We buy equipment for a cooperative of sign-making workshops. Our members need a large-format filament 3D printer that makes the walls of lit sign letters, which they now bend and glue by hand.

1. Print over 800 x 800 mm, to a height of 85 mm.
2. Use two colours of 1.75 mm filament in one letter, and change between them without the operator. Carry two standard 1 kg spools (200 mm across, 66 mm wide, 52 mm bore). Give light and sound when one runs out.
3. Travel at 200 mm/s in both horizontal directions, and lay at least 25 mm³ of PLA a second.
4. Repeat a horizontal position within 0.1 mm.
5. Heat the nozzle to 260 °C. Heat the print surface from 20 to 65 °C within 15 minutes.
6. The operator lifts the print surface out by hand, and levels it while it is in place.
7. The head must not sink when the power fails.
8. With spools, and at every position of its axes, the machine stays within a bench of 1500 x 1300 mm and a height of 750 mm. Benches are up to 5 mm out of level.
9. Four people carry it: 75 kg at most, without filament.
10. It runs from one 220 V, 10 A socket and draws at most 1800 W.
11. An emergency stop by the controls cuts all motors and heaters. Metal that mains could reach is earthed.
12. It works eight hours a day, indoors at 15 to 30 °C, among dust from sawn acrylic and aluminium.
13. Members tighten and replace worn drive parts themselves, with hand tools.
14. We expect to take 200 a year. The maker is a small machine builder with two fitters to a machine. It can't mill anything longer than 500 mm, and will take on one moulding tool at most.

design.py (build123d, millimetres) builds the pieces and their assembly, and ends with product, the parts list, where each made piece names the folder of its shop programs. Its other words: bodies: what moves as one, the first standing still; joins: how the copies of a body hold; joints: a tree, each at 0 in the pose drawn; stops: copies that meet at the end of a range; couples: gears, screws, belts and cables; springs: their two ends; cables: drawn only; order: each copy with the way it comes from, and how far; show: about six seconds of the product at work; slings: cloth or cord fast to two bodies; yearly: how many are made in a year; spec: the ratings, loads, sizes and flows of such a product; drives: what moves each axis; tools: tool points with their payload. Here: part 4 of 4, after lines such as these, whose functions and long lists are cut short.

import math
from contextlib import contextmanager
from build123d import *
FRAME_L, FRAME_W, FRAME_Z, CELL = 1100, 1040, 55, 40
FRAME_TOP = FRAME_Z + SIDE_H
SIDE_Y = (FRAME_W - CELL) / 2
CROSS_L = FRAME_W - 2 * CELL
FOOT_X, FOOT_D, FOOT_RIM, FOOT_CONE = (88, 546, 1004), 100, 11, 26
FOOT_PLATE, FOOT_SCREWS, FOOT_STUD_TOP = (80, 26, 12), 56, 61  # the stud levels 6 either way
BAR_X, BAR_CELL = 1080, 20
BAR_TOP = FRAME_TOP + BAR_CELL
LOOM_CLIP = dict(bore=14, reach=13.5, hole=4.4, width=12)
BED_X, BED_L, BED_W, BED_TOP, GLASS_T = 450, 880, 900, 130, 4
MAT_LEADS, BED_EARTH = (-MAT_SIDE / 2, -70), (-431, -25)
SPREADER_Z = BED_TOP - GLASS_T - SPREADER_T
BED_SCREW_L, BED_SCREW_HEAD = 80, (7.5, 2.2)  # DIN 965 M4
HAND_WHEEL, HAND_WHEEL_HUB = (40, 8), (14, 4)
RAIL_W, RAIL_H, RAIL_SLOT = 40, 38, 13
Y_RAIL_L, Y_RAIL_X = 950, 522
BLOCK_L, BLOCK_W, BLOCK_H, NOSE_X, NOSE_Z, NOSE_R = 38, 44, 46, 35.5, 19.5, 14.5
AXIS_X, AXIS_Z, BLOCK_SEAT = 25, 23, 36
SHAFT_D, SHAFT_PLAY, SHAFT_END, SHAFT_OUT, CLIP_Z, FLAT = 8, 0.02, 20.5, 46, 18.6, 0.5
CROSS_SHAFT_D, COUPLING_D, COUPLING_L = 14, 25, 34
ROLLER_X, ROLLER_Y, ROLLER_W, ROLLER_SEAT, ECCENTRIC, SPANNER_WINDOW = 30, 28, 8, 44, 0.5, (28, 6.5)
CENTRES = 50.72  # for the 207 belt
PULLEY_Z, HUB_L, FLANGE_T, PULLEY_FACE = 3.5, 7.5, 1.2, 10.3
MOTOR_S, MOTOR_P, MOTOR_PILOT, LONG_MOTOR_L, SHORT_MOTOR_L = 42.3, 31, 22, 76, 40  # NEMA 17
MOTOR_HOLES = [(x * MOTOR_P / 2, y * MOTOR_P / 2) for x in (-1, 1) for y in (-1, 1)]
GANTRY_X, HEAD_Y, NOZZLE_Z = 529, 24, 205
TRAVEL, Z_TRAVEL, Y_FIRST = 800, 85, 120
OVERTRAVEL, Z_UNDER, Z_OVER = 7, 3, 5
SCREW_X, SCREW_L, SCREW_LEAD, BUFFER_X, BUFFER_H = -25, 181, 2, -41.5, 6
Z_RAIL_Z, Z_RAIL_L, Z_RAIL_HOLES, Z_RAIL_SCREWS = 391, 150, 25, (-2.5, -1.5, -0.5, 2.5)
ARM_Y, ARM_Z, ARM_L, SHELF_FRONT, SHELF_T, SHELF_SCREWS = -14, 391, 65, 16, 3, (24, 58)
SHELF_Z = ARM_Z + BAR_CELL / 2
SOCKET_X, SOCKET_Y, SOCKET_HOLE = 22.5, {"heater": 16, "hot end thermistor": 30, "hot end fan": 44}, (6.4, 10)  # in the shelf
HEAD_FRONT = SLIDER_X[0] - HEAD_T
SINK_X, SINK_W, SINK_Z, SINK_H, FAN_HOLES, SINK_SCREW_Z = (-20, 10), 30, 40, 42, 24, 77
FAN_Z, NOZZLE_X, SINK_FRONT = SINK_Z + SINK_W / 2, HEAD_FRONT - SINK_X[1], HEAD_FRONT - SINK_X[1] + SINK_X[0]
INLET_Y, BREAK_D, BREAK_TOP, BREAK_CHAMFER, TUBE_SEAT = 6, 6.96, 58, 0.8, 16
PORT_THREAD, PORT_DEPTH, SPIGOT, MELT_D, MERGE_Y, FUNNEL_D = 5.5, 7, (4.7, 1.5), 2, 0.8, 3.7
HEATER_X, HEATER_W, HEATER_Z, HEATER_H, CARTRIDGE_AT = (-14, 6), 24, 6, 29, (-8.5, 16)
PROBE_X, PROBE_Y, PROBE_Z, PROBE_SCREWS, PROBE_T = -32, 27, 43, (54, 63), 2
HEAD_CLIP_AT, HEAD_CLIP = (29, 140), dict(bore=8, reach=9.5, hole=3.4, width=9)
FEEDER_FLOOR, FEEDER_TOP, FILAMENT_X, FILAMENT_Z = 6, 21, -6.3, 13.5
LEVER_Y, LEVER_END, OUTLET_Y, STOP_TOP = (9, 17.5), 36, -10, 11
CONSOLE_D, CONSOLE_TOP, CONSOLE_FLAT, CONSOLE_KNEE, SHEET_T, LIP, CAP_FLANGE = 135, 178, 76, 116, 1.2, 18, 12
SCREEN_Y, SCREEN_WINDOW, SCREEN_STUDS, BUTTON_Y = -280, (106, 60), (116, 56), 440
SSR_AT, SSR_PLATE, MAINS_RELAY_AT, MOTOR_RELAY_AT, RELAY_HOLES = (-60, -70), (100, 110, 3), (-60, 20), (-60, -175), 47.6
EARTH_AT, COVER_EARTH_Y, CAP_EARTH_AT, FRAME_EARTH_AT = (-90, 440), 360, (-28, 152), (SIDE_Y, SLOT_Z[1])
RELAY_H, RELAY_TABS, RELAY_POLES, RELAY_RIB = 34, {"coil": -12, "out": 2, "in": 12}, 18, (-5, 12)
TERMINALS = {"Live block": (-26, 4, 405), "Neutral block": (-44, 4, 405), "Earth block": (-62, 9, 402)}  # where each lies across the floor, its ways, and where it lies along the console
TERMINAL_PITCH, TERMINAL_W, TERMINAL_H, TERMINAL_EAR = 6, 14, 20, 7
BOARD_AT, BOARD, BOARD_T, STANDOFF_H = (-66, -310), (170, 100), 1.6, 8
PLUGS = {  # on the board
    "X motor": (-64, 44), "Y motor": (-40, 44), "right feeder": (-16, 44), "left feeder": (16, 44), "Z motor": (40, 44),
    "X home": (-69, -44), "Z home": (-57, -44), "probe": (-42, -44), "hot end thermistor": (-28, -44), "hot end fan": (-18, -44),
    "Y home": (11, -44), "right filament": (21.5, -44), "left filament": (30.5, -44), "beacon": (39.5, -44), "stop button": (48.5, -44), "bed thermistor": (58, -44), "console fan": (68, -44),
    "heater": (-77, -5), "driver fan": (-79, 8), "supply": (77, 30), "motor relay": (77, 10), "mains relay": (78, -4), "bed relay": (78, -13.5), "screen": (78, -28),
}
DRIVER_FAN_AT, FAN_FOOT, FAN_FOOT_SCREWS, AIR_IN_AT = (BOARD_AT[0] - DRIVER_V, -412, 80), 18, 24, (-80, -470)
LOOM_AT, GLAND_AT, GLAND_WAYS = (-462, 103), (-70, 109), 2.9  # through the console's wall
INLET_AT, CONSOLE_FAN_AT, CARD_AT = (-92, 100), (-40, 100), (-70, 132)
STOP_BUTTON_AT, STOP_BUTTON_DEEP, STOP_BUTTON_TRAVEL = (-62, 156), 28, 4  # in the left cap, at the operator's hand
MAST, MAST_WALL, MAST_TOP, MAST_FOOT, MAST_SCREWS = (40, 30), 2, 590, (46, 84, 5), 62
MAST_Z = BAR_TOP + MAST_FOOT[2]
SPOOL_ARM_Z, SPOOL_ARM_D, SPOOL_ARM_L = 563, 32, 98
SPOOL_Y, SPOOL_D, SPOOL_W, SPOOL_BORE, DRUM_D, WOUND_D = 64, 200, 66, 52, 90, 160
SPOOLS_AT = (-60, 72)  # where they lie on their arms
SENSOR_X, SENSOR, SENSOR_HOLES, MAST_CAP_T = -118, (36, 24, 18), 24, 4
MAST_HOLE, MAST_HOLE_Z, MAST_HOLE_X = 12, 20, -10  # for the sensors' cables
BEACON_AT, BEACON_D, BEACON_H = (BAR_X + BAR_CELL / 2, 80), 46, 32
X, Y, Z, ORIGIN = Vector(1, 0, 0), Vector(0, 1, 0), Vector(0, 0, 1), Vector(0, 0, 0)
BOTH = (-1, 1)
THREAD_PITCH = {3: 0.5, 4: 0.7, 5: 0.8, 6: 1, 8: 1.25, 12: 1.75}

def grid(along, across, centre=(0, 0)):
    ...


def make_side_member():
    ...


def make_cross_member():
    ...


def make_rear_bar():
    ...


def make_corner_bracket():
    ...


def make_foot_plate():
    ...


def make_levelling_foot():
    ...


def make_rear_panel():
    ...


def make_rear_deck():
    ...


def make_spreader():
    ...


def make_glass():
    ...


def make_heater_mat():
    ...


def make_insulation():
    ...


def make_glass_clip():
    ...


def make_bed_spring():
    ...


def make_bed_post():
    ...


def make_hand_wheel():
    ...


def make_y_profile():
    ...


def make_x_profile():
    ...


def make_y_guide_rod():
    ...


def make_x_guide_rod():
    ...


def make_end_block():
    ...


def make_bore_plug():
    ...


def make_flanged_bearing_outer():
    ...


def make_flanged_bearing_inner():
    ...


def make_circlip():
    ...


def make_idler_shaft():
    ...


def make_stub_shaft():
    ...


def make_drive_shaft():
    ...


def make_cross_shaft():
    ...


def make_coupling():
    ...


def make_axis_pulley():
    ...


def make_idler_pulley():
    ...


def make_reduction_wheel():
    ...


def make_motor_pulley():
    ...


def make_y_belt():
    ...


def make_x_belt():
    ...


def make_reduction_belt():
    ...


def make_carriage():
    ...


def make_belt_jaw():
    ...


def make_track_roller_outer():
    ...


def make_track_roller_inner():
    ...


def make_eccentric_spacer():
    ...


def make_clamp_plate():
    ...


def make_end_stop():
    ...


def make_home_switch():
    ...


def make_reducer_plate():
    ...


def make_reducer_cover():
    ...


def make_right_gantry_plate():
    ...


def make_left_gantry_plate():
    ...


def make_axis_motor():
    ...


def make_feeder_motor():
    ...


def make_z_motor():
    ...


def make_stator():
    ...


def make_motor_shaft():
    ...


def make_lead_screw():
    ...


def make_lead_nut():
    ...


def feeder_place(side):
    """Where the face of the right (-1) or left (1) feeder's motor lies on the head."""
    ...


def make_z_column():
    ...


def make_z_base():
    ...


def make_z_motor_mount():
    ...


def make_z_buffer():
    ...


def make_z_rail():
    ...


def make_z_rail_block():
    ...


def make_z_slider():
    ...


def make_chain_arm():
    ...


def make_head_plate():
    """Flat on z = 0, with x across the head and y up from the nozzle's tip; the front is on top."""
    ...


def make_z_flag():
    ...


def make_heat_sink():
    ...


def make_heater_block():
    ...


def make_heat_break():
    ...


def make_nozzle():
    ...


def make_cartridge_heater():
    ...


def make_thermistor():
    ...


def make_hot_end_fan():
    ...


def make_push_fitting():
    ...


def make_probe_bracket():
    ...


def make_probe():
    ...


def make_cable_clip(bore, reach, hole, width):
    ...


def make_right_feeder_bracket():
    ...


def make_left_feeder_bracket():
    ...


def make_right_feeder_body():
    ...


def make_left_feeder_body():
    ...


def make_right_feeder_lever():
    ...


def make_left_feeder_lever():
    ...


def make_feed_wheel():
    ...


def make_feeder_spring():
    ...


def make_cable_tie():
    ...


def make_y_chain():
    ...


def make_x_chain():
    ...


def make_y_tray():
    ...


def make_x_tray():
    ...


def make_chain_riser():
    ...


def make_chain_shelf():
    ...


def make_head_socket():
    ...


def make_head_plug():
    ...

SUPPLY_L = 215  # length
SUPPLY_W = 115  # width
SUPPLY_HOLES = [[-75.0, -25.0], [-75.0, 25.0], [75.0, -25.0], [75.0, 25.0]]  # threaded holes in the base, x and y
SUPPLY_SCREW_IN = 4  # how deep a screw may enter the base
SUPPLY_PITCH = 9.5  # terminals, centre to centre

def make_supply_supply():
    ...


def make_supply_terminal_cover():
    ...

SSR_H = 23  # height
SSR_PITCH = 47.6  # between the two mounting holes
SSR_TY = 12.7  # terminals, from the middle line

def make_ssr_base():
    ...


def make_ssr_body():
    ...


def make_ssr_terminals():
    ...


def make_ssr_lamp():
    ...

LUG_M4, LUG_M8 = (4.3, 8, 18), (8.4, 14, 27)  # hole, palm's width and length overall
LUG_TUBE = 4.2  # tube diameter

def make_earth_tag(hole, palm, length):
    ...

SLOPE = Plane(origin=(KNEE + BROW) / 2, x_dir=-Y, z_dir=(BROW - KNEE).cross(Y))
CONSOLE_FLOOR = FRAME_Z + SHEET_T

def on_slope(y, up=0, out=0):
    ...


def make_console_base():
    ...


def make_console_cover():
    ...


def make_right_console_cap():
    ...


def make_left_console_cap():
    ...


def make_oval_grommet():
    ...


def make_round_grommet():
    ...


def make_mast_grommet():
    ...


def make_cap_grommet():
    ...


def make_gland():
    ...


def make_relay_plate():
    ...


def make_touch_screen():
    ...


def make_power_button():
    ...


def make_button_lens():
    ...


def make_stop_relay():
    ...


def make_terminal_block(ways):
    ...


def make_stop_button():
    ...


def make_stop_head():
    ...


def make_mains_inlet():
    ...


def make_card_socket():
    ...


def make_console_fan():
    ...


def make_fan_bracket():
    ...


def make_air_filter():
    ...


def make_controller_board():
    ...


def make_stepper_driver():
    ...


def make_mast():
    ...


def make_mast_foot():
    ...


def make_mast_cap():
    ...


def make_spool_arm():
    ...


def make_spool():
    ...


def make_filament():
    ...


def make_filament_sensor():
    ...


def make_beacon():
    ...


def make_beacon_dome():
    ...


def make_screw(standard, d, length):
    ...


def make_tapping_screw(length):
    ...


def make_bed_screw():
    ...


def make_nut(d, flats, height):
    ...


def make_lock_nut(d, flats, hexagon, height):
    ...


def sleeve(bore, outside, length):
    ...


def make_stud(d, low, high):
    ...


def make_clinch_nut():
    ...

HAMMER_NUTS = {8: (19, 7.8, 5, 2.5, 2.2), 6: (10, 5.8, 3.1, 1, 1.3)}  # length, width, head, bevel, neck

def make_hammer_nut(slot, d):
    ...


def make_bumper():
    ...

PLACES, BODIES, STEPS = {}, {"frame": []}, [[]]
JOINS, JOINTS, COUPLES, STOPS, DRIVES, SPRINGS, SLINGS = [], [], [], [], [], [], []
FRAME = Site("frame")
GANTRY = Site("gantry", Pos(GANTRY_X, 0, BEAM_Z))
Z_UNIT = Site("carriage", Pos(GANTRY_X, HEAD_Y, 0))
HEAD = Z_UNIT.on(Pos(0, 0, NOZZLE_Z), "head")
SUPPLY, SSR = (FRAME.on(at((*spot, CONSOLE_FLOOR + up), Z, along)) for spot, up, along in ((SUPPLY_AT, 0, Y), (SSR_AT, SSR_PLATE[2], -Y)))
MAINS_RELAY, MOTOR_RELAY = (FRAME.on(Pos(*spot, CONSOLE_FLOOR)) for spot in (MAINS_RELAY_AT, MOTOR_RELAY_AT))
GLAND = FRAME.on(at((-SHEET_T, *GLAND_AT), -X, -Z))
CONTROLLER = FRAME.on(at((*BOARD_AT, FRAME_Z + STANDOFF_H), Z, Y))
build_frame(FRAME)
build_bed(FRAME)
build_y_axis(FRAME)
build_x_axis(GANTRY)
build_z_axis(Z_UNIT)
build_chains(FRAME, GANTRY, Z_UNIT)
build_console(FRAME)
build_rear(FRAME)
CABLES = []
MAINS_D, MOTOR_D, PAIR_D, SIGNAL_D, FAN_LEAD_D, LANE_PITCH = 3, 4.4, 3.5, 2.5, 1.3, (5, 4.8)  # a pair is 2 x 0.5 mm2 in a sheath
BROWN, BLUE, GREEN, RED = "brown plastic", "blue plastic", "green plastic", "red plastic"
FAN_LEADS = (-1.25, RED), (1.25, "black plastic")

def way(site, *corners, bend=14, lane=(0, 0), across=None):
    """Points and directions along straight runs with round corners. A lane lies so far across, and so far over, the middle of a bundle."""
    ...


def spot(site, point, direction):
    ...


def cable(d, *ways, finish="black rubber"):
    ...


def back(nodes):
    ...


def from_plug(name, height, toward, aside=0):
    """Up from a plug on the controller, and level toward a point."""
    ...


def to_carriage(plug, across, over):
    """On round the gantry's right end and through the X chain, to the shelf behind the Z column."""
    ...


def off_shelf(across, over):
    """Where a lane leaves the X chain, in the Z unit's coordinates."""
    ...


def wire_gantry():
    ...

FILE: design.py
def wire_head():
    """Chain-rated cables end in the shelf's sockets; the probe has its plug on itself. The head's own leads hang in an S that pays out the Z stroke, and run down its left edge."""
    (x, z), fan, sensor = CARTRIDGE_AT, SINK_FRONT - 5, HEATER_Z + HEATER_H - 4
    top, loop = SHELF_Z + SHELF_T, 59
    clip = Vector(HEAD_FRONT - HEAD_CLIP["bore"] / 2 - 1, HEAD_CLIP_AT[0] + HEAD_CLIP["reach"], NOZZLE_Z + HEAD_CLIP_AT[1])

    def arch(name, across, y):
        p, high = off_shelf(across, -1), top + 25 - 4 * across
        return to_carriage(name, across, -1) + way(Z_UNIT, p, (p.X, -20 - 4 * across, p.Z), (SOCKET_X, -20 - 4 * across, high), (SOCKET_X, y, high), (SOCKET_X, y, top + 5), bend=11)

    def down(d, lane, *tail):
        slack = way(Z_UNIT, (SOCKET_X, loop, 350), (SOCKET_X, loop, 335), (-28, loop, 335), (-28, loop, 378), clip + Z * 33, clip - Z * 30, lane=lane, across=X)
        slack[-3:] = [["head", *node[1:]] for node in slack[-3:]]
        return slack + way(HEAD, (clip.X - lane[1], 45 + lane[0], 78), *tail, bend=3 * d)

    def plug(name, aside=0):
        return spot(Z_UNIT, (SOCKET_X, SOCKET_Y[name] + aside, top - 19), -Z)

    cable(3, arch("probe", -2, loop), down(3, (-1.2, -1.9), (HEAD_FRONT + PROBE_X, 48, PROBE_Z - 7), (HEAD_FRONT + PROBE_X, PROBE_Y + 4.5, PROBE_Z - 7)))
    for across, (name, y), d in zip((1, 0, -1), SOCKET_Y.items(), (PAIR_D, SIGNAL_D, PAIR_D)):
        cable(d, arch(name, across, y))
    cable(3.5, plug("heater"), down(3.5, (2, 0), (NOZZLE_X + x, 49, z), (NOZZLE_X + x, 10, z)), finish="white glass fibre")
    cable(SIGNAL_D, plug("hot end thermistor"), down(SIGNAL_D, (-1.5, 1.3), (NOZZLE_X + x, 43, sensor), (NOZZLE_X + x, HEATER_W / 2 + 4, sensor)))
    for aside, finish in FAN_LEADS:
        lead = down(FAN_LEAD_D, (1.2, 2.4 * aside), (fan, 44, FAN_Z + 9 + 2 * aside), (fan, SINK_W / 2, FAN_Z + 9 + 2 * aside))
        cable(FAN_LEAD_D, plug("hot end fan", aside), lead, finish=finish)


def along_frame(plug, clock, end, height=0):
    """Along the console's wall, out through it, and back along the right side member: in the bundle's middle, or at so many o'clock round it."""
    off, turn, (y, z) = 4 if clock else 0, math.radians(30 * clock), LOOM_AT
    out = way(FRAME, (-20, y + 30, z), (-20, y, z), (0, y, z), bend=15, lane=(off * math.sin(turn), off * math.cos(turn)), across=X)
    return from_plug(plug, height or out[0][1][2], (-20, y + 90, z)) + out, Vector(end, *out[-1][1][1:])


def wire_frame():
    x, y, z = Y_RAIL_X + Y_RAIL_L / 2 + AXIS_X, LONG_MOTOR_L - 4.5 - SIDE_Y - BLOCK_W / 2, FRAME_TOP + AXIS_Z + CENTRES - MOTOR_S / 2
    lead, p = along_frame("Y motor", 0, x - 32, 122)
    cable(MOTOR_D, lead, way(FRAME, p - X * 30, p, (p.X, y, z - 13), (x, y, z - 13), (x, y, z + 3)))
    lead, p = along_frame("Y home", 11, Y_FIRST - OVERTRAVEL - ROLLER_X + 8)
    cable(SIGNAL_D, lead, way(FRAME, p - X * 20, p, (p.X, 4.5 - CROSS_L / 2, p.Z + 40), (p.X, 4.5 - CROSS_L / 2, FRAME_TOP + RAIL_SLOT - 4)))
    lead, p = along_frame("bed thermistor", 1.5, 18)
    patch = Vector(BED_X + MAT_LEADS[0], MAT_LEADS[1] - 14, SPREADER_Z - 7.5)
    cable(SIGNAL_D, lead, way(FRAME, p - X * 12, p, (p.X, patch.Y, patch.Z), patch, bend=8))
    lead, p = along_frame("beacon", 4, BAR_X - 36)
    cable(PAIR_D, lead, way(FRAME, p - X * 40, p, (p.X, BEACON_AT[1], p.Z), (p.X, BEACON_AT[1], BAR_TOP + 6), (BEACON_AT[0] - BEACON_D / 2, BEACON_AT[1], BAR_TOP + 6)))
    for side, name in zip(BOTH, ("right filament", "left filament")):
        lead, p = along_frame(name, 7.5 + side, BAR_X - 30 + 1.5 * side)
        y, low, top = 1.5 * side, MAST_Z + MAST_HOLE_Z, MAST_TOP + MAST_CAP_T + 11
        cable(SIGNAL_D, lead, way(FRAME, p - X * 40, p, (p.X, y, p.Z), (p.X, y, low), (BAR_X + MAST_HOLE_X, y, low), (BAR_X + MAST_HOLE_X, y, top), (BAR_X + SENSOR_X, y, top - 8),
                                  (BAR_X + SENSOR_X, side * (SPOOL_Y - SENSOR[1] / 2), top - 8), bend=8))


def supply_terminal(k, height=0):
    """Away from terminal k: L, N, earth, three minus, three plus. With a height, up and back over the case."""
    v, end = 3 - SUPPLY_W / 2 + (k + 0.5) * SUPPLY_PITCH, SUPPLY_L / 2
    turn = [(end + 16, v, height), (-end, v, height)] if height else []
    return way(SUPPLY, (end - 6, v, 20), (end + 16, v, 20), *turn, bend=10)


def tab(site, point, toward, rise=12):
    """Up from a terminal, and level."""
    turn = Vector(point) + Z * rise
    return way(site, point, turn, turn + toward * 11, bend=10)


def relay_tab(relay, name, pole, toward, rise=12):
    return tab(relay, (RELAY_TABS[name], pole * RELAY_POLES / 2, RELAY_H + 8), toward, rise)


def ssr_tab(end, side, toward, rise=14):
    """Mains is at the end -1."""
    return tab(SSR, (end * (SSR_PITCH / 2 + 0.5), side * SSR_TY, SSR_H - 5), toward, rise)


def wire_mains():
    def block(name, k, height, *on):
        """Up out of way k of a terminal block, and on through corners, or toward the supply."""
        x, ways, middle = TERMINALS[f"{name} block"]
        turn = Vector(x, middle + (k - (ways - 1) / 2) * TERMINAL_PITCH, height)
        return way(FRAME, (x, turn.Y, CONSOLE_FLOOR + TERMINAL_H - 9), turn, *(on or [turn - Y * 11]), bend=10)

    def inlet(x, z):
        return [Vector(INLET_AT[0] + x, FRAME_W / 2 - depth, INLET_AT[1] + z) for depth in (42, 24)]

    def button(y, up):
        return [on_slope(BUTTON_Y + y, up, -depth) for depth in (46, 30)]

    def barrel(point, inward, toward, lug=LUG_M4):
        """Into the tag on an earth stud."""
        end = lug[2] - lug[1] / 2
        return [Vector(point) + inward * (SHEET_T + LUG_TUBE / 2) + toward * along for along in (end + 12, end)]

    def gland(k):
        """The bed's leads have two layers of silicone each."""
        x, y = (GLAND_WAYS * part(math.radians(120 * k)) for part in (math.cos, math.sin))
        return way(GLAND, (x, y, 27), (x, y, -9))

    def to_mat(k, spread):
        return gland(k) + spot(FRAME, (BED_X + MAT_LEADS[0], MAT_LEADS[1] + spread, SPREADER_Z - 7.5), X)

    for name, pole, k, finish in (("Live", -1, 0, BROWN), ("Neutral", 1, 1, BLUE)):
        cable(MAINS_D, way(FRAME, *inlet(7 * pole, 0)[::-1], *button(4.5, -4.5 * pole), bend=10), finish=finish)
        cable(MAINS_D, block(name, 3, 102 - 4 * pole, *button(-4.5, -4.5 * pole)), finish=finish)
        cable(MAINS_D, block(name, 0, 90), back(supply_terminal(k)), finish=finish)
        cable(MAINS_D, block(name, 1, 113 - 3 * pole), back(relay_tab(MAINS_RELAY, "in", pole, Y, 15 - 3 * pole)), finish=finish)
    cable(MAINS_D, relay_tab(MAINS_RELAY, "out", -1, -Y), back(ssr_tab(-1, -1, -X)), finish=BROWN)
    cable(MAINS_D, ssr_tab(-1, 1, X, 26), to_mat(0, -6), finish=BROWN)
    cable(MAINS_D, relay_tab(MAINS_RELAY, "out", 1, -Y, 18), spot(FRAME, (-56, -45, 112), -Y), to_mat(2, 2), finish=BLUE)
    tag = [(BED_X + BED_EARTH[0], BED_EARTH[1] - y, SPREADER_Z - LUG_TUBE / 2) for y in (20, 14)]
    floor = barrel((*EARTH_AT, FRAME_Z), Z, -Y)
    cap = barrel((CAP_EARTH_AT[0], FRAME_W / 2, CAP_EARTH_AT[1]), -Y, -Z)
    right = barrel((CAP_EARTH_AT[0], -FRAME_W / 2, CAP_EARTH_AT[1]), Y, -Z)
    for lead in (block("Earth", 0, 85, (-84, 378, 85), (-84, 378, 146), right[0] + Y * 40, *right),
                 block("Earth", 1, 88) + back(supply_terminal(3)), block("Earth", 2, 100) + back(supply_terminal(2)),
                 block("Earth", 3, 122) + spot(FRAME, (-62, -30, 122), -Y) + gland(1) + way(FRAME, *tag),
                 block("Earth", 4, 104, *barrel(on_slope(COVER_EARTH_Y), -SLOPE.z_dir, Y)),
                 block("Earth", 5, 90, (EARTH_AT[0], floor[0].Y - 4, 90), floor[0] - Y * 4, floor[1]),
                 block("Earth", 6, 124, *barrel((0, *FRAME_EARTH_AT), -X, -Y, LUG_M8)),
                 block("Earth", 7, 96, cap[0] - Y * 40, *cap),
                 block("Earth", 8, 90, *inlet(0, 8))):
        cable(MAINS_D, lead, finish=GREEN)


def wire_console():
    for k, aside, finish in ((5, 2, "black plastic"), (8, -2, RED)):
        cable(MAINS_D, supply_terminal(k, 48), spot(FRAME, (-98 + aside, 50, 104), -Y), back(from_plug("supply", 100, (-98, 0, 0), aside)), finish=finish)
    for name, pole, aside, finish in (("coil", -1, -6, RED), ("coil", 1, -2, "black plastic"), ("out", -1, 2, "white plastic"), ("in", -1, 6, RED)):
        cable(SIGNAL_D, from_plug("motor relay", 112 + 2 * pole, (*MOTOR_RELAY_AT, 0), aside), back(relay_tab(MOTOR_RELAY, name, pole, -Y, 14 + 2 * pole)), finish=finish)
    for side, finish in zip(BOTH, (RED, "black plastic")):
        cable(2, from_plug("mains relay", 124, (-88, -150, 0), 1.25 * side), spot(FRAME, (1.25 * side - 92, -24, 114), Y), back(relay_tab(MAINS_RELAY, "coil", -side, -X)), finish=finish)
        cable(2, from_plug("bed relay", 120, (*SSR_AT, 0), 1.25 * side), spot(FRAME, (1.25 * side - 54, -155, 120), Y), back(ssr_tab(1, side, X)), finish=finish)
    cable(4, from_plug("screen", 96, (-66, SCREEN_Y, 0)), back(way(FRAME, on_slope(SCREEN_Y + 10, 0, -12), on_slope(SCREEN_Y + 10, 0, -22))))
    fan, card, stop = (Vector(x, FRAME_W / 2, z) for x, z in (CONSOLE_FAN_AT, CARD_AT, STOP_BUTTON_AT))
    for aside, finish in FAN_LEADS:
        cable(FAN_LEAD_D, from_plug("console fan", 134, (-20, 0, 0), aside), way(FRAME, (aside - 20, 380, 134), (aside - 20, 480, 134), fan + Vector(2 + 2 * aside, -11.2, 18), bend=8), finish=finish)
        plug, lead = Vector(CONTROLLER.point((*PLUGS["driver fan"], BOARD_T + 4))) + X * aside, Vector(DRIVER_FAN_AT) + Vector(19, 10, 9 - aside)
        cable(FAN_LEAD_D, way(FRAME, plug, (plug.X, plug.Y, lead.Z), lead, bend=5), finish=finish)
    cable(PAIR_D, from_plug("stop button", stop.Z, (-30, 0, 0)), way(FRAME, (-30, 380, stop.Z), (-30, 420, stop.Z), stop - Y * 48, stop - Y * STOP_BUTTON_DEEP))
    cable(4, way(FRAME, card - Y * 26, (card.X, SCREEN_Y + 36, card.Z), (-70, SCREEN_Y + 36, 120), on_slope(SCREEN_Y + 36, 0, -12)))


def lead_filament():
    for side, spool, rise, colour in zip(BOTH, SPOOLS_AT, (572, 590), ("#f98a1e plastic", "#6f7cf0 plastic")):
        feeder, x, y, z = HEAD.on(feeder_place(side)), BAR_X + SENSOR_X, side * SPOOL_Y, MAST_TOP + MAST_CAP_T + SENSOR[2] - 6
        top = SPOOL_ARM_Z - (SPOOL_BORE - SPOOL_ARM_D) / 2 + WOUND_D / 2 + 1
        cable(1.75, spot(FRAME, (BAR_X - 24, spool, top - 3.7), (-1, 0, -0.32)), way(FRAME, (x + 22, y, z), (x - 22, y, z)), spot(FRAME, (700, (y + HEAD_Y + side * 50) / 2, rise), (-1, 0, -0.24)),
              way(feeder, *[(-side * FILAMENT_X, along, FILAMENT_Z) for along in (LEVER_Y[1] + 8, OUTLET_Y)]), finish=colour)
        cable(4, way(feeder, *[(-side * FILAMENT_X, -MOTOR_S / 2 - along, FILAMENT_Z) for along in (0, 14)]), spot(HEAD, (-82, side * 44, 196), (0, -0.35 * side, -1)),
              way(HEAD, *[(NOZZLE_X, side * INLET_Y, z) for z in (SINK_Z + SINK_H + 14, BREAK_TOP - TUBE_SEAT)]), finish="white plastic")  # PTFE 4 x 2


wire_gantry()
wire_head()
wire_frame()
wire_mains()
wire_console()
lead_filament()


def copies(piece, shape):
    return [place * shape for place in PLACES[piece]]


if __name__ == "__main__":
    assembly = Compound(children=[
        *copies("Y cable chain", make_y_chain()),  # Y cable chain
        *copies("X cable chain", make_x_chain()),  # X cable chain
        *copies("Side member", make_side_member()),  # Side member
        *copies("Cross member", make_cross_member()),  # Cross member
        *copies("Rear bar", make_rear_bar()),  # Rear bar
        *copies("Foot plate", make_foot_plate()),  # Foot plate
        *copies("Rear panel", make_rear_panel()),  # Rear panel
        *copies("Rear deck", make_rear_deck()),  # Rear deck
        *copies("Spreader", make_spreader()),  # Spreader
        *copies("Glass clip", make_glass_clip()),  # Glass clip
        *copies("Insulation", make_insulation()),  # Insulation
        *copies("Bed spring", make_bed_spring()),  # Bed spring
        *copies("Bed post", make_bed_post()),  # Bed post
        *copies("Y profile", make_y_profile()),  # Y profile
        *copies("X profile", make_x_profile()),  # X profile
        *copies("Y guide rod", make_y_guide_rod()),  # Y guide rod
        *copies("X guide rod", make_x_guide_rod()),  # X guide rod
        *copies("End block", make_end_block()),  # End block
        *copies("Carriage", make_carriage()),  # Carriage
        *copies("Belt jaw", make_belt_jaw()),  # Belt jaw
        *copies("Idler shaft", make_idler_shaft()),  # Idler shaft
        *copies("Stub shaft", make_stub_shaft()),  # Stub shaft
        *copies("Drive shaft", make_drive_shaft()),  # Drive shaft
        *copies("Cross shaft", make_cross_shaft()),  # Cross shaft
        *copies("Clamp plate", make_clamp_plate()),  # Clamp plate
        *copies("End stop", make_end_stop()),  # End stop
        *copies("Reducer plate", make_reducer_plate()),  # Reducer plate
        *copies("Reducer cover", make_reducer_cover()),  # Reducer cover
        *copies("Right gantry plate", make_right_gantry_plate()),  # Right gantry plate
        *copies("Left gantry plate", make_left_gantry_plate()),  # Left gantry plate
        *copies("Z column", make_z_column()),  # Z column
        *copies("Z base", make_z_base()),  # Z base
        *copies("Z motor mount", make_z_motor_mount()),  # Z motor mount
        *copies("Z slider", make_z_slider()),  # Z slider
        *copies("Chain arm", make_chain_arm()),  # Chain arm
        *copies("Chain shelf", make_chain_shelf()),  # Chain shelf
        *copies("Head plate", make_head_plate()),  # Head plate
        *copies("Z flag", make_z_flag()),  # Z flag
        *copies("Heat sink", make_heat_sink()),  # Heat sink
        *copies("Heater block", make_heater_block()),  # Heater block
        *copies("Heat break", make_heat_break()),  # Heat break
        *copies("Nozzle", make_nozzle()),  # Nozzle
        *copies("Probe bracket", make_probe_bracket()),  # Probe bracket
        *copies("Right feeder bracket", make_right_feeder_bracket()),  # Right feeder bracket
        *copies("Left feeder bracket", make_left_feeder_bracket()),  # Left feeder bracket
        *copies("Right feeder body", make_right_feeder_body()),  # Right feeder body
        *copies("Left feeder body", make_left_feeder_body()),  # Left feeder body
        *copies("Right feeder lever", make_right_feeder_lever()),  # Right feeder lever
        *copies("Left feeder lever", make_left_feeder_lever()),  # Left feeder lever
        *copies("Feed wheel", make_feed_wheel()),  # Feed wheel
        *copies("Feeder spring", make_feeder_spring()),  # Feeder spring
        *copies("Y tray", make_y_tray()),  # Y tray
        *copies("X tray", make_x_tray()),  # X tray
        *copies("Chain riser", make_chain_riser()),  # Chain riser
        *copies("Console base", make_console_base()),  # Console base
        *copies("Console cover", make_console_cover()),  # Console cover
        *copies("Right console cap", make_right_console_cap()),  # Right console cap
        *copies("Left console cap", make_left_console_cap()),  # Left console cap
        *copies("Relay plate", make_relay_plate()),  # Relay plate
        *copies("Fan bracket", make_fan_bracket()),  # Fan bracket
        *copies("Controller board", make_controller_board()),  # Controller board
        *copies("Mast", make_mast()),  # Mast
        *copies("Mast foot", make_mast_foot()),  # Mast foot
        *copies("Mast cap", make_mast_cap()),  # Mast cap
        *copies("Spool arm", make_spool_arm()),  # Spool arm
        *copies("Corner bracket", make_corner_bracket()),  # Corner bracket
        *copies("Levelling foot", make_levelling_foot()),  # Levelling foot
        *copies("Glass", make_glass()),  # Glass
        *copies("Heater mat", make_heater_mat()),  # Heater mat
        *copies("Hand wheel", make_hand_wheel()),  # Hand wheel
        *copies("Large washer M4", sleeve(4.3, 12, 1)),  # Large washer M4
        *copies("Large washer M3", sleeve(3.2, 9, 0.8)),  # Large washer M3
        *copies("Large washer M5", sleeve(5.3, 15, 1.2)),  # Large washer M5
        *copies("Bore plug", make_bore_plug()),  # Bore plug
        *copies("Flanged bearing outer ring", make_flanged_bearing_outer()),  # Flanged bearing outer ring
        *copies("Flanged bearing inner ring", make_flanged_bearing_inner()),  # Flanged bearing inner ring
        *copies("Circlip", make_circlip()),  # Circlip
        *copies("Coupling", make_coupling()),  # Coupling
        *copies("Axis pulley", make_axis_pulley()),  # Axis pulley
        *copies("Idler pulley", make_idler_pulley()),  # Idler pulley
        *copies("Reduction wheel", make_reduction_wheel()),  # Reduction wheel
        *copies("Motor pulley", make_motor_pulley()),  # Motor pulley
        *copies("Y belt", make_y_belt()),  # Y belt
        *copies("X belt", make_x_belt()),  # X belt
        *copies("Reduction belt", make_reduction_belt()),  # Reduction belt
        *copies("Track roller outer ring", make_track_roller_outer()),  # Track roller outer ring
        *copies("Track roller inner ring", make_track_roller_inner()),  # Track roller inner ring
        *copies("Eccentric spacer", make_eccentric_spacer()),  # Eccentric spacer
        *copies("Roller spacer", sleeve(5.1, 10, 6)),  # Roller spacer
        *copies("Bumper", make_bumper()),  # Bumper
        *copies("Home switch", make_home_switch()),  # Home switch
        *copies("Axis motor", make_axis_motor()),  # Axis motor
        *copies("Axis motor shaft", make_motor_shaft()),  # Axis motor shaft
        *copies("Feeder motor", make_feeder_motor()),  # Feeder motor
        *copies("Feeder motor stator", make_stator()),  # Feeder motor stator
        *copies("Feeder motor shaft", make_motor_shaft()),  # Feeder motor shaft
        *copies("Z motor", make_z_motor()),  # Z motor
        *copies("Z motor stator", make_stator()),  # Z motor stator
        *copies("Lead screw", make_lead_screw()),  # Lead screw
        *copies("Lead nut", make_lead_nut()),  # Lead nut
        *copies("Z rail", make_z_rail()),  # Z rail
        *copies("Z rail block", make_z_rail_block()),  # Z rail block
        *copies("Z buffer", make_z_buffer()),  # Z buffer
        *copies("Cartridge heater", make_cartridge_heater()),  # Cartridge heater
        *copies("Thermistor", make_thermistor()),  # Thermistor
        *copies("Hot end fan", make_hot_end_fan()),  # Hot end fan
        *copies("Push fitting", make_push_fitting()),  # Push fitting
        *copies("Probe", make_probe()),  # Probe
        *copies("Cable clip", make_cable_clip(**HEAD_CLIP)),  # Cable clip
        *copies("Loom clip", make_cable_clip(**LOOM_CLIP)),  # Loom clip
        *copies("Cable tie", make_cable_tie()),  # Cable tie
        *copies("Head socket", make_head_socket()),  # Head socket
        *copies("Head plug", make_head_plug()),  # Head plug
        *copies("Idler bearing outer ring", sleeve(5.3, 10, 4)),  # Idler bearing outer ring
        *copies("Idler bearing inner ring", sleeve(3, 5.2, 4)),  # Idler bearing inner ring
        *copies("Pivot sleeve", sleeve(3.1, 4.5, FEEDER_TOP - FEEDER_FLOOR)),  # Pivot sleeve
        *copies("Oval grommet", make_oval_grommet()),  # Oval grommet
        *copies("Round grommet", make_round_grommet()),  # Round grommet
        *copies("Mast grommet", make_mast_grommet()),  # Mast grommet
        *copies("Cap grommet", make_cap_grommet()),  # Cap grommet
        *copies("Gland", make_gland()),  # Gland
        *copies("Gland nut", make_nut(16, 22, 5)),  # Gland nut
        *copies("Air filter", make_air_filter()),  # Air filter
        *copies("Touch screen", make_touch_screen()),  # Touch screen
        *copies("Power button", make_power_button()),  # Power button
        *copies("Power button lens", make_button_lens()),  # Power button lens
        *copies("Button nut", make_nut(22, 26, 3)),  # Button nut
        *copies("Power supply", make_supply_supply()),  # Power supply
        *copies("Power supply terminal cover", make_supply_terminal_cover()),  # Power supply terminal cover
        *copies("Solid state relay base", make_ssr_base()),  # Solid state relay base
        *copies("Solid state relay body", make_ssr_body()),  # Solid state relay body
        *copies("Solid state relay terminals", make_ssr_terminals()),  # Solid state relay terminals
        *copies("Solid state relay lamp", make_ssr_lamp()),  # Solid state relay lamp
        *copies("Stop relay", make_stop_relay()),  # Stop relay
        *copies("Live block", make_terminal_block(TERMINALS["Live block"][1])),  # Live block
        *copies("Neutral block", make_terminal_block(TERMINALS["Neutral block"][1])),  # Neutral block
        *copies("Earth block", make_terminal_block(TERMINALS["Earth block"][1])),  # Earth block
        *copies("Stepper driver", make_stepper_driver()),  # Stepper driver
        *copies("Earth tag", make_earth_tag(*LUG_M4)),  # Earth tag
        *copies("Frame earth tag", make_earth_tag(*LUG_M8)),  # Frame earth tag
        *copies("Mains inlet", make_mains_inlet()),  # Mains inlet
        *copies("Card socket", make_card_socket()),  # Card socket
        *copies("Console fan", make_console_fan()),  # Console fan
        *copies("Filament sensor", make_filament_sensor()),  # Filament sensor
        *copies("Stop button", make_stop_button()),  # Stop button
        *copies("Stop button head", make_stop_head()),  # Stop button head
        *copies("Stop button nut", make_nut(16, 19, 3)),  # Stop button nut
        *copies("Alarm beacon", make_beacon()),  # Alarm beacon
        *copies("Alarm beacon dome", make_beacon_dome()),  # Alarm beacon dome
        *copies("Spool", make_spool()),  # Spool
        *copies("Orange filament", make_filament()),  # Orange filament
        *copies("Blue filament", make_filament()),  # Blue filament
        *copies("Thin nut M12", make_nut(12, 18, 6)),  # Thin nut M12
        *copies("Lock nut M5", make_lock_nut(5, 8, 4.7, 6.2)),  # Lock nut M5
        *copies("Lock nut M4", make_lock_nut(4, 7, 3.2, 5)),  # Lock nut M4
        *copies("Nut M4", make_nut(4, 7, 3.2)),  # Nut M4
        *copies("Nut M3", make_nut(3, 5.5, 2.4)),  # Nut M3
        *copies("Washer M8", sleeve(8.4, 16, 1.6)),  # Washer M8
        *copies("Clinch nut M4", make_clinch_nut()),  # Clinch nut M4
        *copies("Standoff M3x8", sleeve(3, 4.2, STANDOFF_H)),  # Standoff M3x8
        *copies("Stud M3x10", make_stud(3, 0, 10)),  # Stud M3x10
        *copies("Stud M4x10", make_stud(4, 0, 10)),  # Stud M4x10
        *copies("Threaded rod M8x70", make_stud(8, -70, 0)),  # Threaded rod M8x70
        *copies("Button screw M3x4", make_screw("ISO7380", 3, 4)),  # Button screw M3x4
        *copies("Button screw M3x6", make_screw("ISO7380", 3, 6)),  # Button screw M3x6
        *copies("Button screw M3x8", make_screw("ISO7380", 3, 8)),  # Button screw M3x8
        *copies("Button screw M3x10", make_screw("ISO7380", 3, 10)),  # Button screw M3x10
        *copies("Button screw M3x16", make_screw("ISO7380", 3, 16)),  # Button screw M3x16
        *copies("Button screw M3x25", make_screw("ISO7380", 3, 25)),  # Button screw M3x25
        *copies("Button screw M3x35", make_screw("ISO7380", 3, 35)),  # Button screw M3x35
        *copies("Button screw M4x5", make_screw("ISO7380", 4, 5)),  # Button screw M4x5
        *copies("Button screw M4x6", make_screw("ISO7380", 4, 6)),  # Button screw M4x6
        *copies("Button screw M4x8", make_screw("ISO7380", 4, 8)),  # Button screw M4x8
        *copies("Button screw M4x10", make_screw("ISO7380", 4, 10)),  # Button screw M4x10
        *copies("Button screw M4x12", make_screw("ISO7380", 4, 12)),  # Button screw M4x12
        *copies("Button screw M4x16", make_screw("ISO7380", 4, 16)),  # Button screw M4x16
        *copies("Button screw M5x6", make_screw("ISO7380", 5, 6)),  # Button screw M5x6
        *copies("Button screw M5x8", make_screw("ISO7380", 5, 8)),  # Button screw M5x8
        *copies("Button screw M5x10", make_screw("ISO7380", 5, 10)),  # Button screw M5x10
        *copies("Button screw M5x12", make_screw("ISO7380", 5, 12)),  # Button screw M5x12
        *copies("Button screw M5x25", make_screw("ISO7380", 5, 25)),  # Button screw M5x25
        *copies("Button screw M5x30", make_screw("ISO7380", 5, 30)),  # Button screw M5x30
        *copies("Button screw M5x40", make_screw("ISO7380", 5, 40)),  # Button screw M5x40
        *copies("Button screw M8x12", make_screw("ISO7380", 8, 12)),  # Button screw M8x12
        *copies("Cap screw M3x6", make_screw("ISO4762", 3, 6)),  # Cap screw M3x6
        *copies("Cap screw M3x8", make_screw("ISO4762", 3, 8)),  # Cap screw M3x8
        *copies("Cap screw M3x10", make_screw("ISO4762", 3, 10)),  # Cap screw M3x10
        *copies("Cap screw M3x12", make_screw("ISO4762", 3, 12)),  # Cap screw M3x12
        *copies("Cap screw M3x45", make_screw("ISO4762", 3, 45)),  # Cap screw M3x45
        *copies("Cap screw M5x10", make_screw("ISO4762", 5, 10)),  # Cap screw M5x10
        *copies("Cap screw M5x16", make_screw("ISO4762", 5, 16)),  # Cap screw M5x16
        *copies("Cap screw M5x20", make_screw("ISO4762", 5, 20)),  # Cap screw M5x20
        *copies("Cap screw M8x16", make_screw("ISO4762", 8, 16)),  # Cap screw M8x16
        *copies("Countersunk screw M4x12", make_screw("ISO10642", 4, 12)),  # Countersunk screw M4x12
        *copies("Countersunk screw M4x20", make_screw("ISO10642", 4, 20)),  # Countersunk screw M4x20
        *copies("Countersunk screw M4x40", make_screw("ISO10642", 4, 40)),  # Countersunk screw M4x40
        *copies("Bed screw M4x80", make_bed_screw()),  # Bed screw M4x80
        *copies("Countersunk screw M5x12", make_screw("ISO10642", 5, 12)),  # Countersunk screw M5x12
        *copies("Countersunk screw M5x16", make_screw("ISO10642", 5, 16)),  # Countersunk screw M5x16
        *copies("Hammer nut 6 M3", make_hammer_nut(6, 3)),  # Hammer nut 6 M3
        *copies("Hammer nut 6 M5", make_hammer_nut(6, 5)),  # Hammer nut 6 M5
        *copies("Hammer nut 8 M4", make_hammer_nut(8, 4)),  # Hammer nut 8 M4
        *copies("Hammer nut 8 M5", make_hammer_nut(8, 5)),  # Hammer nut 8 M5
        *copies("Set screw M3x3", make_screw("ISO4026", 3, 3)),  # Set screw M3x3
        *copies("Set screw M3x5", make_screw("ISO4026", 3, 5)),  # Set screw M3x5
        *copies("Set screw M4x5", make_screw("ISO4026", 4, 5)),  # Set screw M4x5
        *copies("Tapping screw 2.9x6.5", make_tapping_screw(6.5)),  # Tapping screw 2.9x6.5
        *copies("Tapping screw 2.9x9.5", make_tapping_screw(9.5)),  # Tapping screw 2.9x9.5
    ])


def made(piece, material, finish, **more):
    return {piece: {"folder": piece.lower().replace(" ", "_"), "material": material, "finish": finish, **more}}


def bought(piece, name, material=None, finish=None, grams=None, **more):
    return {piece: {"bought": name, **{k: v for k, v in dict(material=material, finish=finish, grams=grams).items() if v}, **more}}


def thread(d, start, end, male=False, pitch=None):
    return {"male": male, "d": d, "pitch": pitch or THREAD_PITCH[d], "from": list(start), "to": list(end)}


def standard_screws():
    kinds = {"Cap screw": ("ISO4762", "zinc steel"), "Button screw": ("ISO7380", "zinc steel"), "Countersunk screw": ("ISO10642", "blackened steel"),
             "Set screw": ("ISO4026", "blackened steel"), "Tapping screw": ("TAPPING", "zinc steel")}
    return {piece: {"bought": f"{kinds[kind][0]} {size}", "finish": kinds[kind][1]} for piece in PLACES for kind, _, size in [piece.rpartition(" ")] if kind in kinds}


def hammer_nut(slot, d):
    _, _, head, _, neck = HAMMER_NUTS[slot]
    return bought(f"Hammer nut {slot} M{d}", f"hammer nut for profile {40 if slot == 8 else 20}, slot {slot}, M{d}, steel", "mild steel", "zinc steel", 5.1 if slot == 8 else 1.2,
                  threads=[thread(d, (0, 0, neck), (0, 0, -head))])


def terminal_block(piece, finish):
    ways = TERMINALS[piece][1]
    return bought(piece, f"spring-clamp terminal block, {ways} joined ways of 2.5 mm2, 24 A 450 V, flanged", "PA6", finish, 3 * ways + 3)


EXTRUDED, MILLED, PLATE, STEEL = "aluminium 6063-T6", "aluminium 6061-T6", "aluminium 5052-H32", "steel DC01"
GREY, BLACK, ORANGE, BRIGHT = "#6b6c6e anodised aluminium", "#262628 paint", "#f97a22 paint", "aluminium"
DARK = "#2b2b2d anodised aluminium"

MOTOR_THREADS = [thread(3, (x, y, 0), (x, y, -5.5)) for x, y in MOTOR_HOLES]
AXIS_MOTOR = "NEMA stepper motor 17, 42 x 76, D shaft 5, 0.8 N m, 2 A"
FEEDER_MOTOR = "NEMA stepper motor 17, 42 x 40, D shaft 5, 0.42 N m, 1.2 A"
Z_MOTOR = f"lead screw stepper motor 17 x 40, Tr8 x 2, {SCREW_L} long, 1.2 A"
Z_RAIL = f"profile rail and carriage miniature 12, long, {Z_RAIL_L} long, 3.72 kN"
FLANGED_BEARING, TRACK_ROLLER = "flanged ball bearing F688-2RS, 8 x 16 x 5", "track roller ball bearing LFR50/5-6, 5 x 17 x 8, for a 6 rod"
POWER_SUPPLY, BED_RELAY = "enclosed power supply 24 V 350 W, 14.6 A, 215 x 115 x 30", "solid state relay 25 A, 24 to 380 V AC, control 3 to 32 V DC"
NOZZLE_THREAD = (0, 0, HEATER_Z), (0, 0, HEATER_Z + PORT_THREAD)
BREAK_THREADS = [((0, y, HEATER_Z + HEATER_H), (0, y, HEATER_Z + HEATER_H - PORT_THREAD)) for y in (0, -INLET_Y, INLET_Y)]
POWER_BUTTON, STOP_BUTTON = "latching push button switch 22 mm, green, two poles 250 V 16 A", "emergency stop button 16 mm, red mushroom head 30, latching, normally closed, 24 V 3 A"
BEACON, HEAD_PLUG = "warning lamp with buzzer, red, 24 V 1 W", "latching panel connector, 2 pins, 3 mm pitch, 5 A, keyed"

product = {
    "name": "K8 large-format two-colour filament printer for channel letters",
    "yearly": 200,
    "pieces": {
        **bought("Y cable chain", "cable chain 15 x 37, bend radius 48, 34 links with end brackets", "PA6", "#303032 plastic", 400),
        **bought("X cable chain", "cable chain 15 x 37, bend radius 48, 35 links with end brackets", "PA6", "#303032 plastic", 415),
        **made("Side member", EXTRUDED, GREY),
        **made("Cross member", EXTRUDED, DARK),
        **made("Rear bar", EXTRUDED, GREY),
        **made("Foot plate", MILLED, BRIGHT),
        **made("Rear panel", "acrylic", "#622f17 plastic"),
        **made("Rear deck", STEEL, BLACK),
        **made("Spreader", PLATE, BRIGHT),
        **made("Glass clip", "stainless spring steel 301", "stainless steel", flexible=True),
        **made("Insulation", "foam", "black foam"),
        **made("Bed spring", "stainless steel 304", "stainless steel"),
        **made("Bed post", "stainless steel 303", "stainless steel"),
        **made("Y profile", EXTRUDED, "#8a8884 anodised aluminium", set=True),
        **made("X profile", EXTRUDED, "#8a8884 anodised aluminium", set=True),
        **made("Y guide rod", "hardened shaft steel", "ground steel"),
        **made("X guide rod", "hardened shaft steel", "ground steel"),
        **made("End block", EXTRUDED, DARK),
        **made("Carriage", MILLED, DARK),
        **made("Belt jaw", MILLED, BRIGHT),
        **made("Idler shaft", "steel C45", "steel"),
        **made("Stub shaft", "steel C45", "steel"),
        **made("Drive shaft", "steel C45", "steel"),
        **made("Cross shaft", "steel C45", "ground steel"),
        **made("Clamp plate", PLATE, DARK),
        **made("End stop", MILLED, DARK),
        **made("Reducer plate", MILLED, DARK),
        **made("Reducer cover", "ABS", "#454547 plastic"),
        **made("Right gantry plate", MILLED, DARK),
        **made("Left gantry plate", MILLED, DARK),
        **made("Z column", EXTRUDED, BRIGHT),
        **made("Z base", MILLED, BRIGHT),
        **made("Z motor mount", MILLED, BRIGHT),
        **made("Z slider", MILLED, BRIGHT),
        **made("Chain arm", EXTRUDED, DARK),
        **made("Chain shelf", PLATE, GREY),
        **made("Head plate", MILLED, "#8a8884 anodised aluminium"),
        **made("Z flag", "mild steel S235", "zinc steel"),
        **made("Heat sink", MILLED, BRIGHT),
        **made("Heater block", MILLED, BRIGHT, threads=[thread(6, *ends) for ends in (NOZZLE_THREAD, *BREAK_THREADS[1:])]),
        **made("Heat break", "stainless steel 303", "stainless steel", threads=[thread(6, *BREAK_THREADS[0], True)]),
        **made("Nozzle", "brass C360", "brass", threads=[thread(6, *NOZZLE_THREAD, True)]),
        **made("Probe bracket", STEEL, BLACK),
        **made("Right feeder bracket", PLATE, BRIGHT),
        **made("Left feeder bracket", PLATE, BRIGHT),
        **made("Right feeder body", MILLED, BRIGHT),
        **made("Left feeder body", MILLED, BRIGHT),
        **made("Right feeder lever", MILLED, BRIGHT),
        **made("Left feeder lever", MILLED, BRIGHT),
        **made("Feed wheel", "brass C360", "brass"),
        **made("Feeder spring", "stainless steel 304", "stainless steel"),
        **made("Y tray", PLATE, "#38383a paint"),
        **made("X tray", PLATE, GREY),
        **made("Chain riser", "mild steel S235", "#38383a paint"),
        **made("Console base", STEEL, ORANGE),
        **made("Console cover", STEEL, ORANGE),
        **made("Right console cap", STEEL, ORANGE),
        **made("Left console cap", STEEL, ORANGE),
        **made("Relay plate", PLATE, BRIGHT),
        **made("Fan bracket", "galvanised steel DX51D", "zinc steel"),
        **made("Controller board", "FR4", "green plastic"),
        **made("Mast", "mild steel S235", BLACK),
        **made("Mast foot", "mild steel S235", BLACK),
        **made("Mast cap", "mild steel S235", BLACK),
        **made("Spool arm", "acetal (POM)", "black plastic"),
        **bought("Corner bracket", "cast corner bracket 38 x 38 x 28 for profile 40", "aluminium", BRIGHT, 22),
        **bought("Levelling foot", "levelling foot M12 x 35, steel base 100", "steel", "#77787a steel", 330, threads=[thread(12, (0, 0, FOOT_CONE), (0, 0, FOOT_STUD_TOP), True)]),
        **bought("Glass", f"tempered glass {BED_L} x {BED_W} x {GLASS_T}, grey coated", "glass", "#8f9294 paint", 7900),
        **bought("Heater mat", "silicone heating mat 220 V 1400 W, self-adhesive, with thermistor and thermal fuse", "silicone", "#b8452a plastic", 1400),
        **bought("Large washer M4", "large washer ISO 7093 M4, 4.3 x 12 x 1", "steel", "zinc steel", 0.8),
        **bought("Large washer M3", "large washer ISO 7093 M3, 3.2 x 9 x 0.8", "steel", "zinc steel", 0.35),
        **bought("Large washer M5", "large washer ISO 7093 M5, 5.3 x 15 x 1.2", "steel", "zinc steel", 1.5),
        **bought("Bed screw M4x80", "countersunk machine screw DIN 965 M4 x 80, cross recess, threaded to the head", "stainless steel", "stainless steel", 6.2,
                 threads=[thread(4, (0, 0, -BED_SCREW_HEAD[1]), (0, 0, -BED_SCREW_L), True)]),
        **bought("Hand wheel", "knurled hand wheel 40, M4 through, for bed levelling", "aluminium", DARK, 26, threads=[thread(4, (0, 0, 0), (0, 0, HAND_WHEEL[1] + HAND_WHEEL_HUB[1]))]),
        **bought("Bore plug", "ribbed plastic bore plug 22", "HDPE", "#2b2b2d plastic", 0.7, flexible=True),
        **bought("Flanged bearing outer ring", FLANGED_BEARING, "bearing steel", "ground steel", 3),
        **bought("Flanged bearing inner ring", FLANGED_BEARING, "bearing steel", "ground steel", 1.5),
        **bought("Circlip", "shaft circlip DIN 471 8 x 0.8, groove 7.6 x 0.9", "spring steel", "blackened steel", 0.24, flexible=True),
        **bought("Coupling", "shaft coupling 25 x 34, bores 8 and 14", "aluminium", BRIGHT, 35,
                 threads=[thread(4, (r, 0, z), (COUPLING_D / 2, 0, z)) for r, z in ((SHAFT_D / 2, -10), (CROSS_SHAFT_D / 2, 10))]),
        **bought("Axis pulley", "timing pulley HTD 3M, 24 teeth, 15 mm belt, bore 8, no hub", "aluminium", BRIGHT, 15, threads=[thread(4, (4, 0, 0), (9.8, 0, 0))]),
        **bought("Idler pulley", "smooth flanged idler pulley 20, 15 mm belt, bore 8", "aluminium", BRIGHT, 13, threads=[thread(4, (4, 0, 0), (9.8, 0, 0))]),
        **bought("Reduction wheel", "timing pulley HTD 3M, 48 teeth, 9 mm belt, bore 8", "aluminium", BRIGHT, 56, threads=[thread(4, (4, 0, HUB_L / 2), (10, 0, HUB_L / 2))]),
        **bought("Motor pulley", "timing pulley HTD 3M, 20 teeth, 9 mm belt, bore 5", "aluminium", BRIGHT, 11, threads=[thread(4, (2.5, 0, HUB_L / 2), (7.5, 0, HUB_L / 2))]),
        **bought("Y belt", "timing belt round-tooth 3 mm, 15 wide, open, 2020 long", "rubber", "black rubber", 75, flexible=True),
        **bought("X belt", "timing belt round-tooth 3 mm, 15 wide, open, 2230 long", "rubber", "black rubber", 83, flexible=True),
        **bought("Reduction belt", "timing belt round-tooth 3 mm, 9 wide, endless, 207 long, 69 teeth", "rubber", "black rubber", 5, flexible=True),
        **bought("Track roller outer ring", TRACK_ROLLER, "bearing steel", "ground steel", 6),
        **bought("Track roller inner ring", TRACK_ROLLER, "bearing steel", "ground steel", 3),
        **bought("Eccentric spacer", "eccentric spacer M5 x 6, hexagon 10", "stainless steel", "stainless steel", 3.5),
        **bought("Roller spacer", "aluminium spacer 5.1 x 10 x 6", "aluminium", BRIGHT, 1),
        **bought("Bumper", "FOOT 10x3", finish="black rubber"),
        **bought("Home switch", "inductive proximity switch, flat, range 4 mm, 24 V NPN", "PBT", "black plastic", 6),
        **bought("Axis motor", AXIS_MOTOR, "steel", "#7b7b7d paint", 620, threads=MOTOR_THREADS),
        **bought("Axis motor shaft", AXIS_MOTOR, "steel", "ground steel", 5),
        **bought("Feeder motor", FEEDER_MOTOR, "aluminium", BRIGHT, 54, threads=MOTOR_THREADS),
        **bought("Feeder motor stator", FEEDER_MOTOR, "laminated steel", "black paint", 220),
        **bought("Feeder motor shaft", FEEDER_MOTOR, "steel", "ground steel", 5),
        **bought("Z motor", Z_MOTOR, "aluminium", "#8f8f92 paint", 54, threads=MOTOR_THREADS),
        **bought("Z motor stator", Z_MOTOR, "laminated steel", "black paint", 220),
        **bought("Lead screw", Z_MOTOR, "stainless steel 304", "steel", 62, threads=[thread(8, (0, 0, 3), (0, 0, SCREW_L), True, SCREW_LEAD)]),
        **bought("Lead nut", Z_MOTOR, "brass", "brass", 14, threads=[thread(8, (0, 0, -10), (0, 0, 5), False, SCREW_LEAD)]),
        **bought("Z rail", Z_RAIL, "bearing steel", "ground steel", 98),
        **bought("Z rail block", Z_RAIL, "bearing steel", "ground steel", 54, threads=[thread(3, (x, y, 13), (x, y, 9)) for x, y in grid(20, 20)]),
        **bought("Z buffer", "rubber buffer 8 x 6 with an M4 stud", "rubber NR on steel", "black rubber", 2, threads=[thread(4, (0, 0, 0), (0, 0, -6), True)]),
        **bought("Cartridge heater", "cartridge heater 6 x 20, 24 V 50 W", "stainless steel", "stainless steel", 4),
        **bought("Thermistor", "thermistor NTC 100k in an M3 stud", "brass", "brass", 1, threads=[thread(3, (0, 0, 0), (0, 0, -4), True)]),
        **bought("Hot end fan", "axial fan 30 x 30 x 10, 24 V 1.5 W", "PBT", "black plastic", 8),
        **bought("Push fitting", "push-in tube fitting M6, 4 mm tube, bored through", "brass", "chrome", 5, threads=[thread(6, (0, 0, 0), (0, 0, -5), True)]),
        **bought("Probe", "touch-pin levelling sensor 5 V", "PC", "#ecd9d6 plastic", 10, threads=[thread(3, (s * 9, 0, 0), (s * 9, 0, -4.5)) for s in BOTH]),
        **bought("Cable clip", "nylon cable clip for 8 mm", "PA6", "white plastic", 0.7),
        **bought("Loom clip", "nylon cable clip for 14 mm", "PA6", "black plastic", 1.3),
        **bought("Cable tie", "nylon cable tie 4.8 x 120", "PA6", "black plastic", 0.8, flexible=True),
        **bought("Head socket", HEAD_PLUG, "PA6", "black plastic", 1.1),
        **bought("Head plug", HEAD_PLUG, "PA6", "black plastic", 0.6),
        **bought("Idler bearing outer ring", "BEARING 623"),
        **bought("Idler bearing inner ring", "BEARING 623"),
        **bought("Pivot sleeve", "spacer sleeve 3.1 x 4.5 x 15", "brass", "brass", 1),
        **bought("Oval grommet", "oval rubber grommet for an 18 x 30 hole", "rubber", "black rubber", 3),
        **bought("Round grommet", "rubber grommet for a 16 mm hole, 16 x 12, 1.2 mm panel", "rubber", "black rubber", 1),
        **bought("Mast grommet", "rubber grommet for a 12 mm hole, 12 x 8, 2 mm panel", "rubber", "black rubber", 0.7),
        **bought("Cap grommet", "rubber grommet for a 12 mm hole, 12 x 8, 4 mm panel", "rubber", "black rubber", 0.9),
        **bought("Gland", "cable gland M16 x 1.5 with a seal for three leads of 3 mm", "PA6", "black plastic", 7, threads=[thread(16, (0, 0, 0), (0, 0, -8), True, 1.5)]),
        **bought("Gland nut", "gland locknut M16 x 1.5", "PA6", "black plastic", 1.2, threads=[thread(16, (0, 0, 0), (0, 0, 5), False, 1.5)]),
        **bought("Air filter", "filter mat for control cabinets, cut to 92 x 70 x 5, with a self-adhesive rim", "foam", "black foam", 2),
        **bought("Touch screen", "colour touch screen module 4.3 inch, 5 V, serial, with card reader", "glass", "#d5dbe6 plastic", 110),
        **bought("Power button", POWER_BUTTON, "PA6", "black plastic", 30, threads=[thread(22, (0, 0, 0), (0, 0, -14), True, 1)]),
        **bought("Power button lens", POWER_BUTTON, "PC", "#2fbf5f plastic", 2),
        **bought("Button nut", "panel nut M22 x 1", "brass", "chrome", 6, threads=[thread(22, (0, 0, 0), (0, 0, 3), False, 1)]),
        **bought("Power supply", POWER_SUPPLY, "aluminium", BRIGHT, 760, threads=[thread(4, (x, y, 0), (x, y, SUPPLY_SCREW_IN)) for x, y in SUPPLY_HOLES]),
        **bought("Power supply terminal cover", POWER_SUPPLY, "PC", "clear", 2.6),
        **bought("Solid state relay base", BED_RELAY, "aluminium", BRIGHT, 20.5),
        **bought("Solid state relay body", BED_RELAY, "white plastic, potted", "white plastic", 75),
        **bought("Solid state relay terminals", BED_RELAY, "brass, nickel plated", "nickel", 7.6),
        **bought("Solid state relay lamp", BED_RELAY, "clear red plastic", "red plastic", 0.01),
        **bought("Stop relay", "power relay, two poles 30 A 250 V, coil 24 V with reinforced insulation, flanged", "PBT", "#d8d8d0 plastic", 80),
        **terminal_block("Live block", BROWN), **terminal_block("Neutral block", BLUE), **terminal_block("Earth block", GREEN),
        **bought("Stepper driver", "stepper driver module DRV8825 with finned heat sink, 2.2 A in forced air", "aluminium", BRIGHT, 4),
        **bought("Earth tag", "bare ring terminal 2.5 mm2, M4", "copper, tinned", "tin", 1.2),
        **bought("Frame earth tag", "bare ring terminal 2.5 mm2, M8", "copper, tinned", "tin", 2.6),
        **bought("Mains inlet", "IEC appliance inlet C14, 10 A, with a fuse in each pole, screwed", "PA6", "black plastic", 16),
        **bought("Card socket", "panel socket for USB and memory card", "ABS", "black plastic", 14),
        **bought("Console fan", "axial fan 40 x 40 x 10, 24 V 1.5 W", "PBT", "black plastic", 14),
        **bought("Filament sensor", "filament run-out switch for 1.75 mm", "ABS", "#303032 plastic", 14, threads=[thread(3, (s * SENSOR_HOLES / 2, 0, 0), (s * SENSOR_HOLES / 2, 0, 7)) for s in BOTH]),
        **bought("Stop button", STOP_BUTTON, "PA6", "yellow plastic", 12, threads=[thread(16, (0, 0, 0), (0, 0, -9.5), True, 1)]),
        **bought("Stop button head", STOP_BUTTON, "PC", RED, 8),
        **bought("Stop button nut", "panel nut M16 x 1", "brass", "chrome", 3, threads=[thread(16, (0, 0, 0), (0, 0, 3), False, 1)]),
        **bought("Alarm beacon", BEACON, "ABS", "white plastic", 45, threads=[thread(5, (0, 0, 0), (0, 0, -5), True)]),
        **bought("Alarm beacon dome", BEACON, "PC", "#c8141a plastic", 10),
        **bought("Spool", "spool of 1.75 mm filament, 1 kg", "PC", "clear", 180, prop=True),
        **bought("Orange filament", "spool of 1.75 mm filament, 1 kg", "PLA", "#f98a1e plastic", 1000, prop=True),
        **bought("Blue filament", "spool of 1.75 mm filament, 1 kg", "PLA", "#2234e6 plastic", 1000, prop=True),
        **bought("Thin nut M12", "ISO4035 M12"),
        **bought("Lock nut M5", "ISO7040 M5"),
        **bought("Lock nut M4", "ISO10511 M4"),
        **bought("Nut M4", "ISO4032 M4"),
        **bought("Nut M3", "ISO4032 M3"),
        **bought("Washer M8", "ISO7089 M8"),
        **bought("Clinch nut M4", "CLINCH M4"),
        **bought("Standoff M3x8", "STANDOFF M3x8"),
        **bought("Stud M3x10", "STUD M3x10"),
        **bought("Stud M4x10", "STUD M4x10"),
        **bought("Threaded rod M8x70", "ROD M8x70"),
        **hammer_nut(8, 4), **hammer_nut(8, 5), **hammer_nut(6, 3), **hammer_nut(6, 5),
        **standard_screws(),
    },
    "bodies": BODIES,
    "joins": JOINS,
    "joints": JOINTS,
    "stops": STOPS,
    "couples": COUPLES,
    "springs": SPRINGS,
    "slings": SLINGS,
    "drives": DRIVES,
    "tools": [{"on": "Nozzle-1", "at": HEAD.point((NOZZLE_X, 0, 0)), "payload_kg": 0}],
    # Mains 220 V, 8.2 A: the inlet's fuses and the power button break both poles. From the live and neutral blocks to the supply, and through both poles of the mains stop relay and the solid state relay to the 1400 W bed.
    # Earth, one lead a way of the earth block: inlet, supply, 24 V minus, spreader, console floor, cover, both caps, and a bare tapped hole in the frame.
    # 24 V, 14.6 A from the supply to the controller's plug "supply", fused at 10 A. Each of the three fans, the home switches, and the coils, beacon and bed relay have a resettable fuse of 0.5 A or less; the 5 V converter limits itself.
    # 24 V switched, 7 A at most, back from the second stop relay: five DRV8825 drivers with heat sinks, in the draught of their own fan (X and Y 2 A peak, Z and feeders 1.7 A peak, on 0.5 mm2 cores), and the 50 W hot end behind a 3 A fuse.
    # 5 V, 1 A: microcontroller, screen, probe. 3.3 V: two thermistors, and the pull-ups of the home, filament and stop inputs.
    # Each motor, switch, sensor and fan has the plug of its name in PLUGS and a cable of its own.
    # Both relays' coils lie in series with the stop button and with a transistor that the controller must hold on: the button, a heater that runs away or the watchdog cuts motors and both heaters.
    "cables": CABLES,
    "order": STEPS[0],
    "show": [
        {"move": {"Y": -250, "X": 230}, "seconds": 1.2},
        {"move": {"Z": BED_TOP - NOZZLE_Z + 0.4}, "seconds": 0.8},
        {"move": {"Y": 200, "right feeder": 540}, "seconds": 1.2, "steady": True},
        {"move": {"X": -220, "right feeder": 1080}, "seconds": 1.2, "steady": True},
        {"move": {"Y": -250, "left feeder": -540}, "seconds": 1.2, "steady": True},
        {"move": {"X": 230, "left feeder": -1080}, "seconds": 1.2, "steady": True},
        {"move": {"Z": 0, "Y": 0, "X": 0}, "seconds": 1.2},
    ],
    "spec": {"grams": 65000, "volts": 220, "watts": 1800, "hot": {"Cartridge heater-1": 260, "Heater mat-1": 65},
             "flows": [{"of": "molten PLA", "in": HEAD.point((NOZZLE_X, s * INLET_Y, SINK_Z)), "out": HEAD.point((NOZZLE_X, 0, 1)), "bore": 0.8} for s in BOTH]},
}
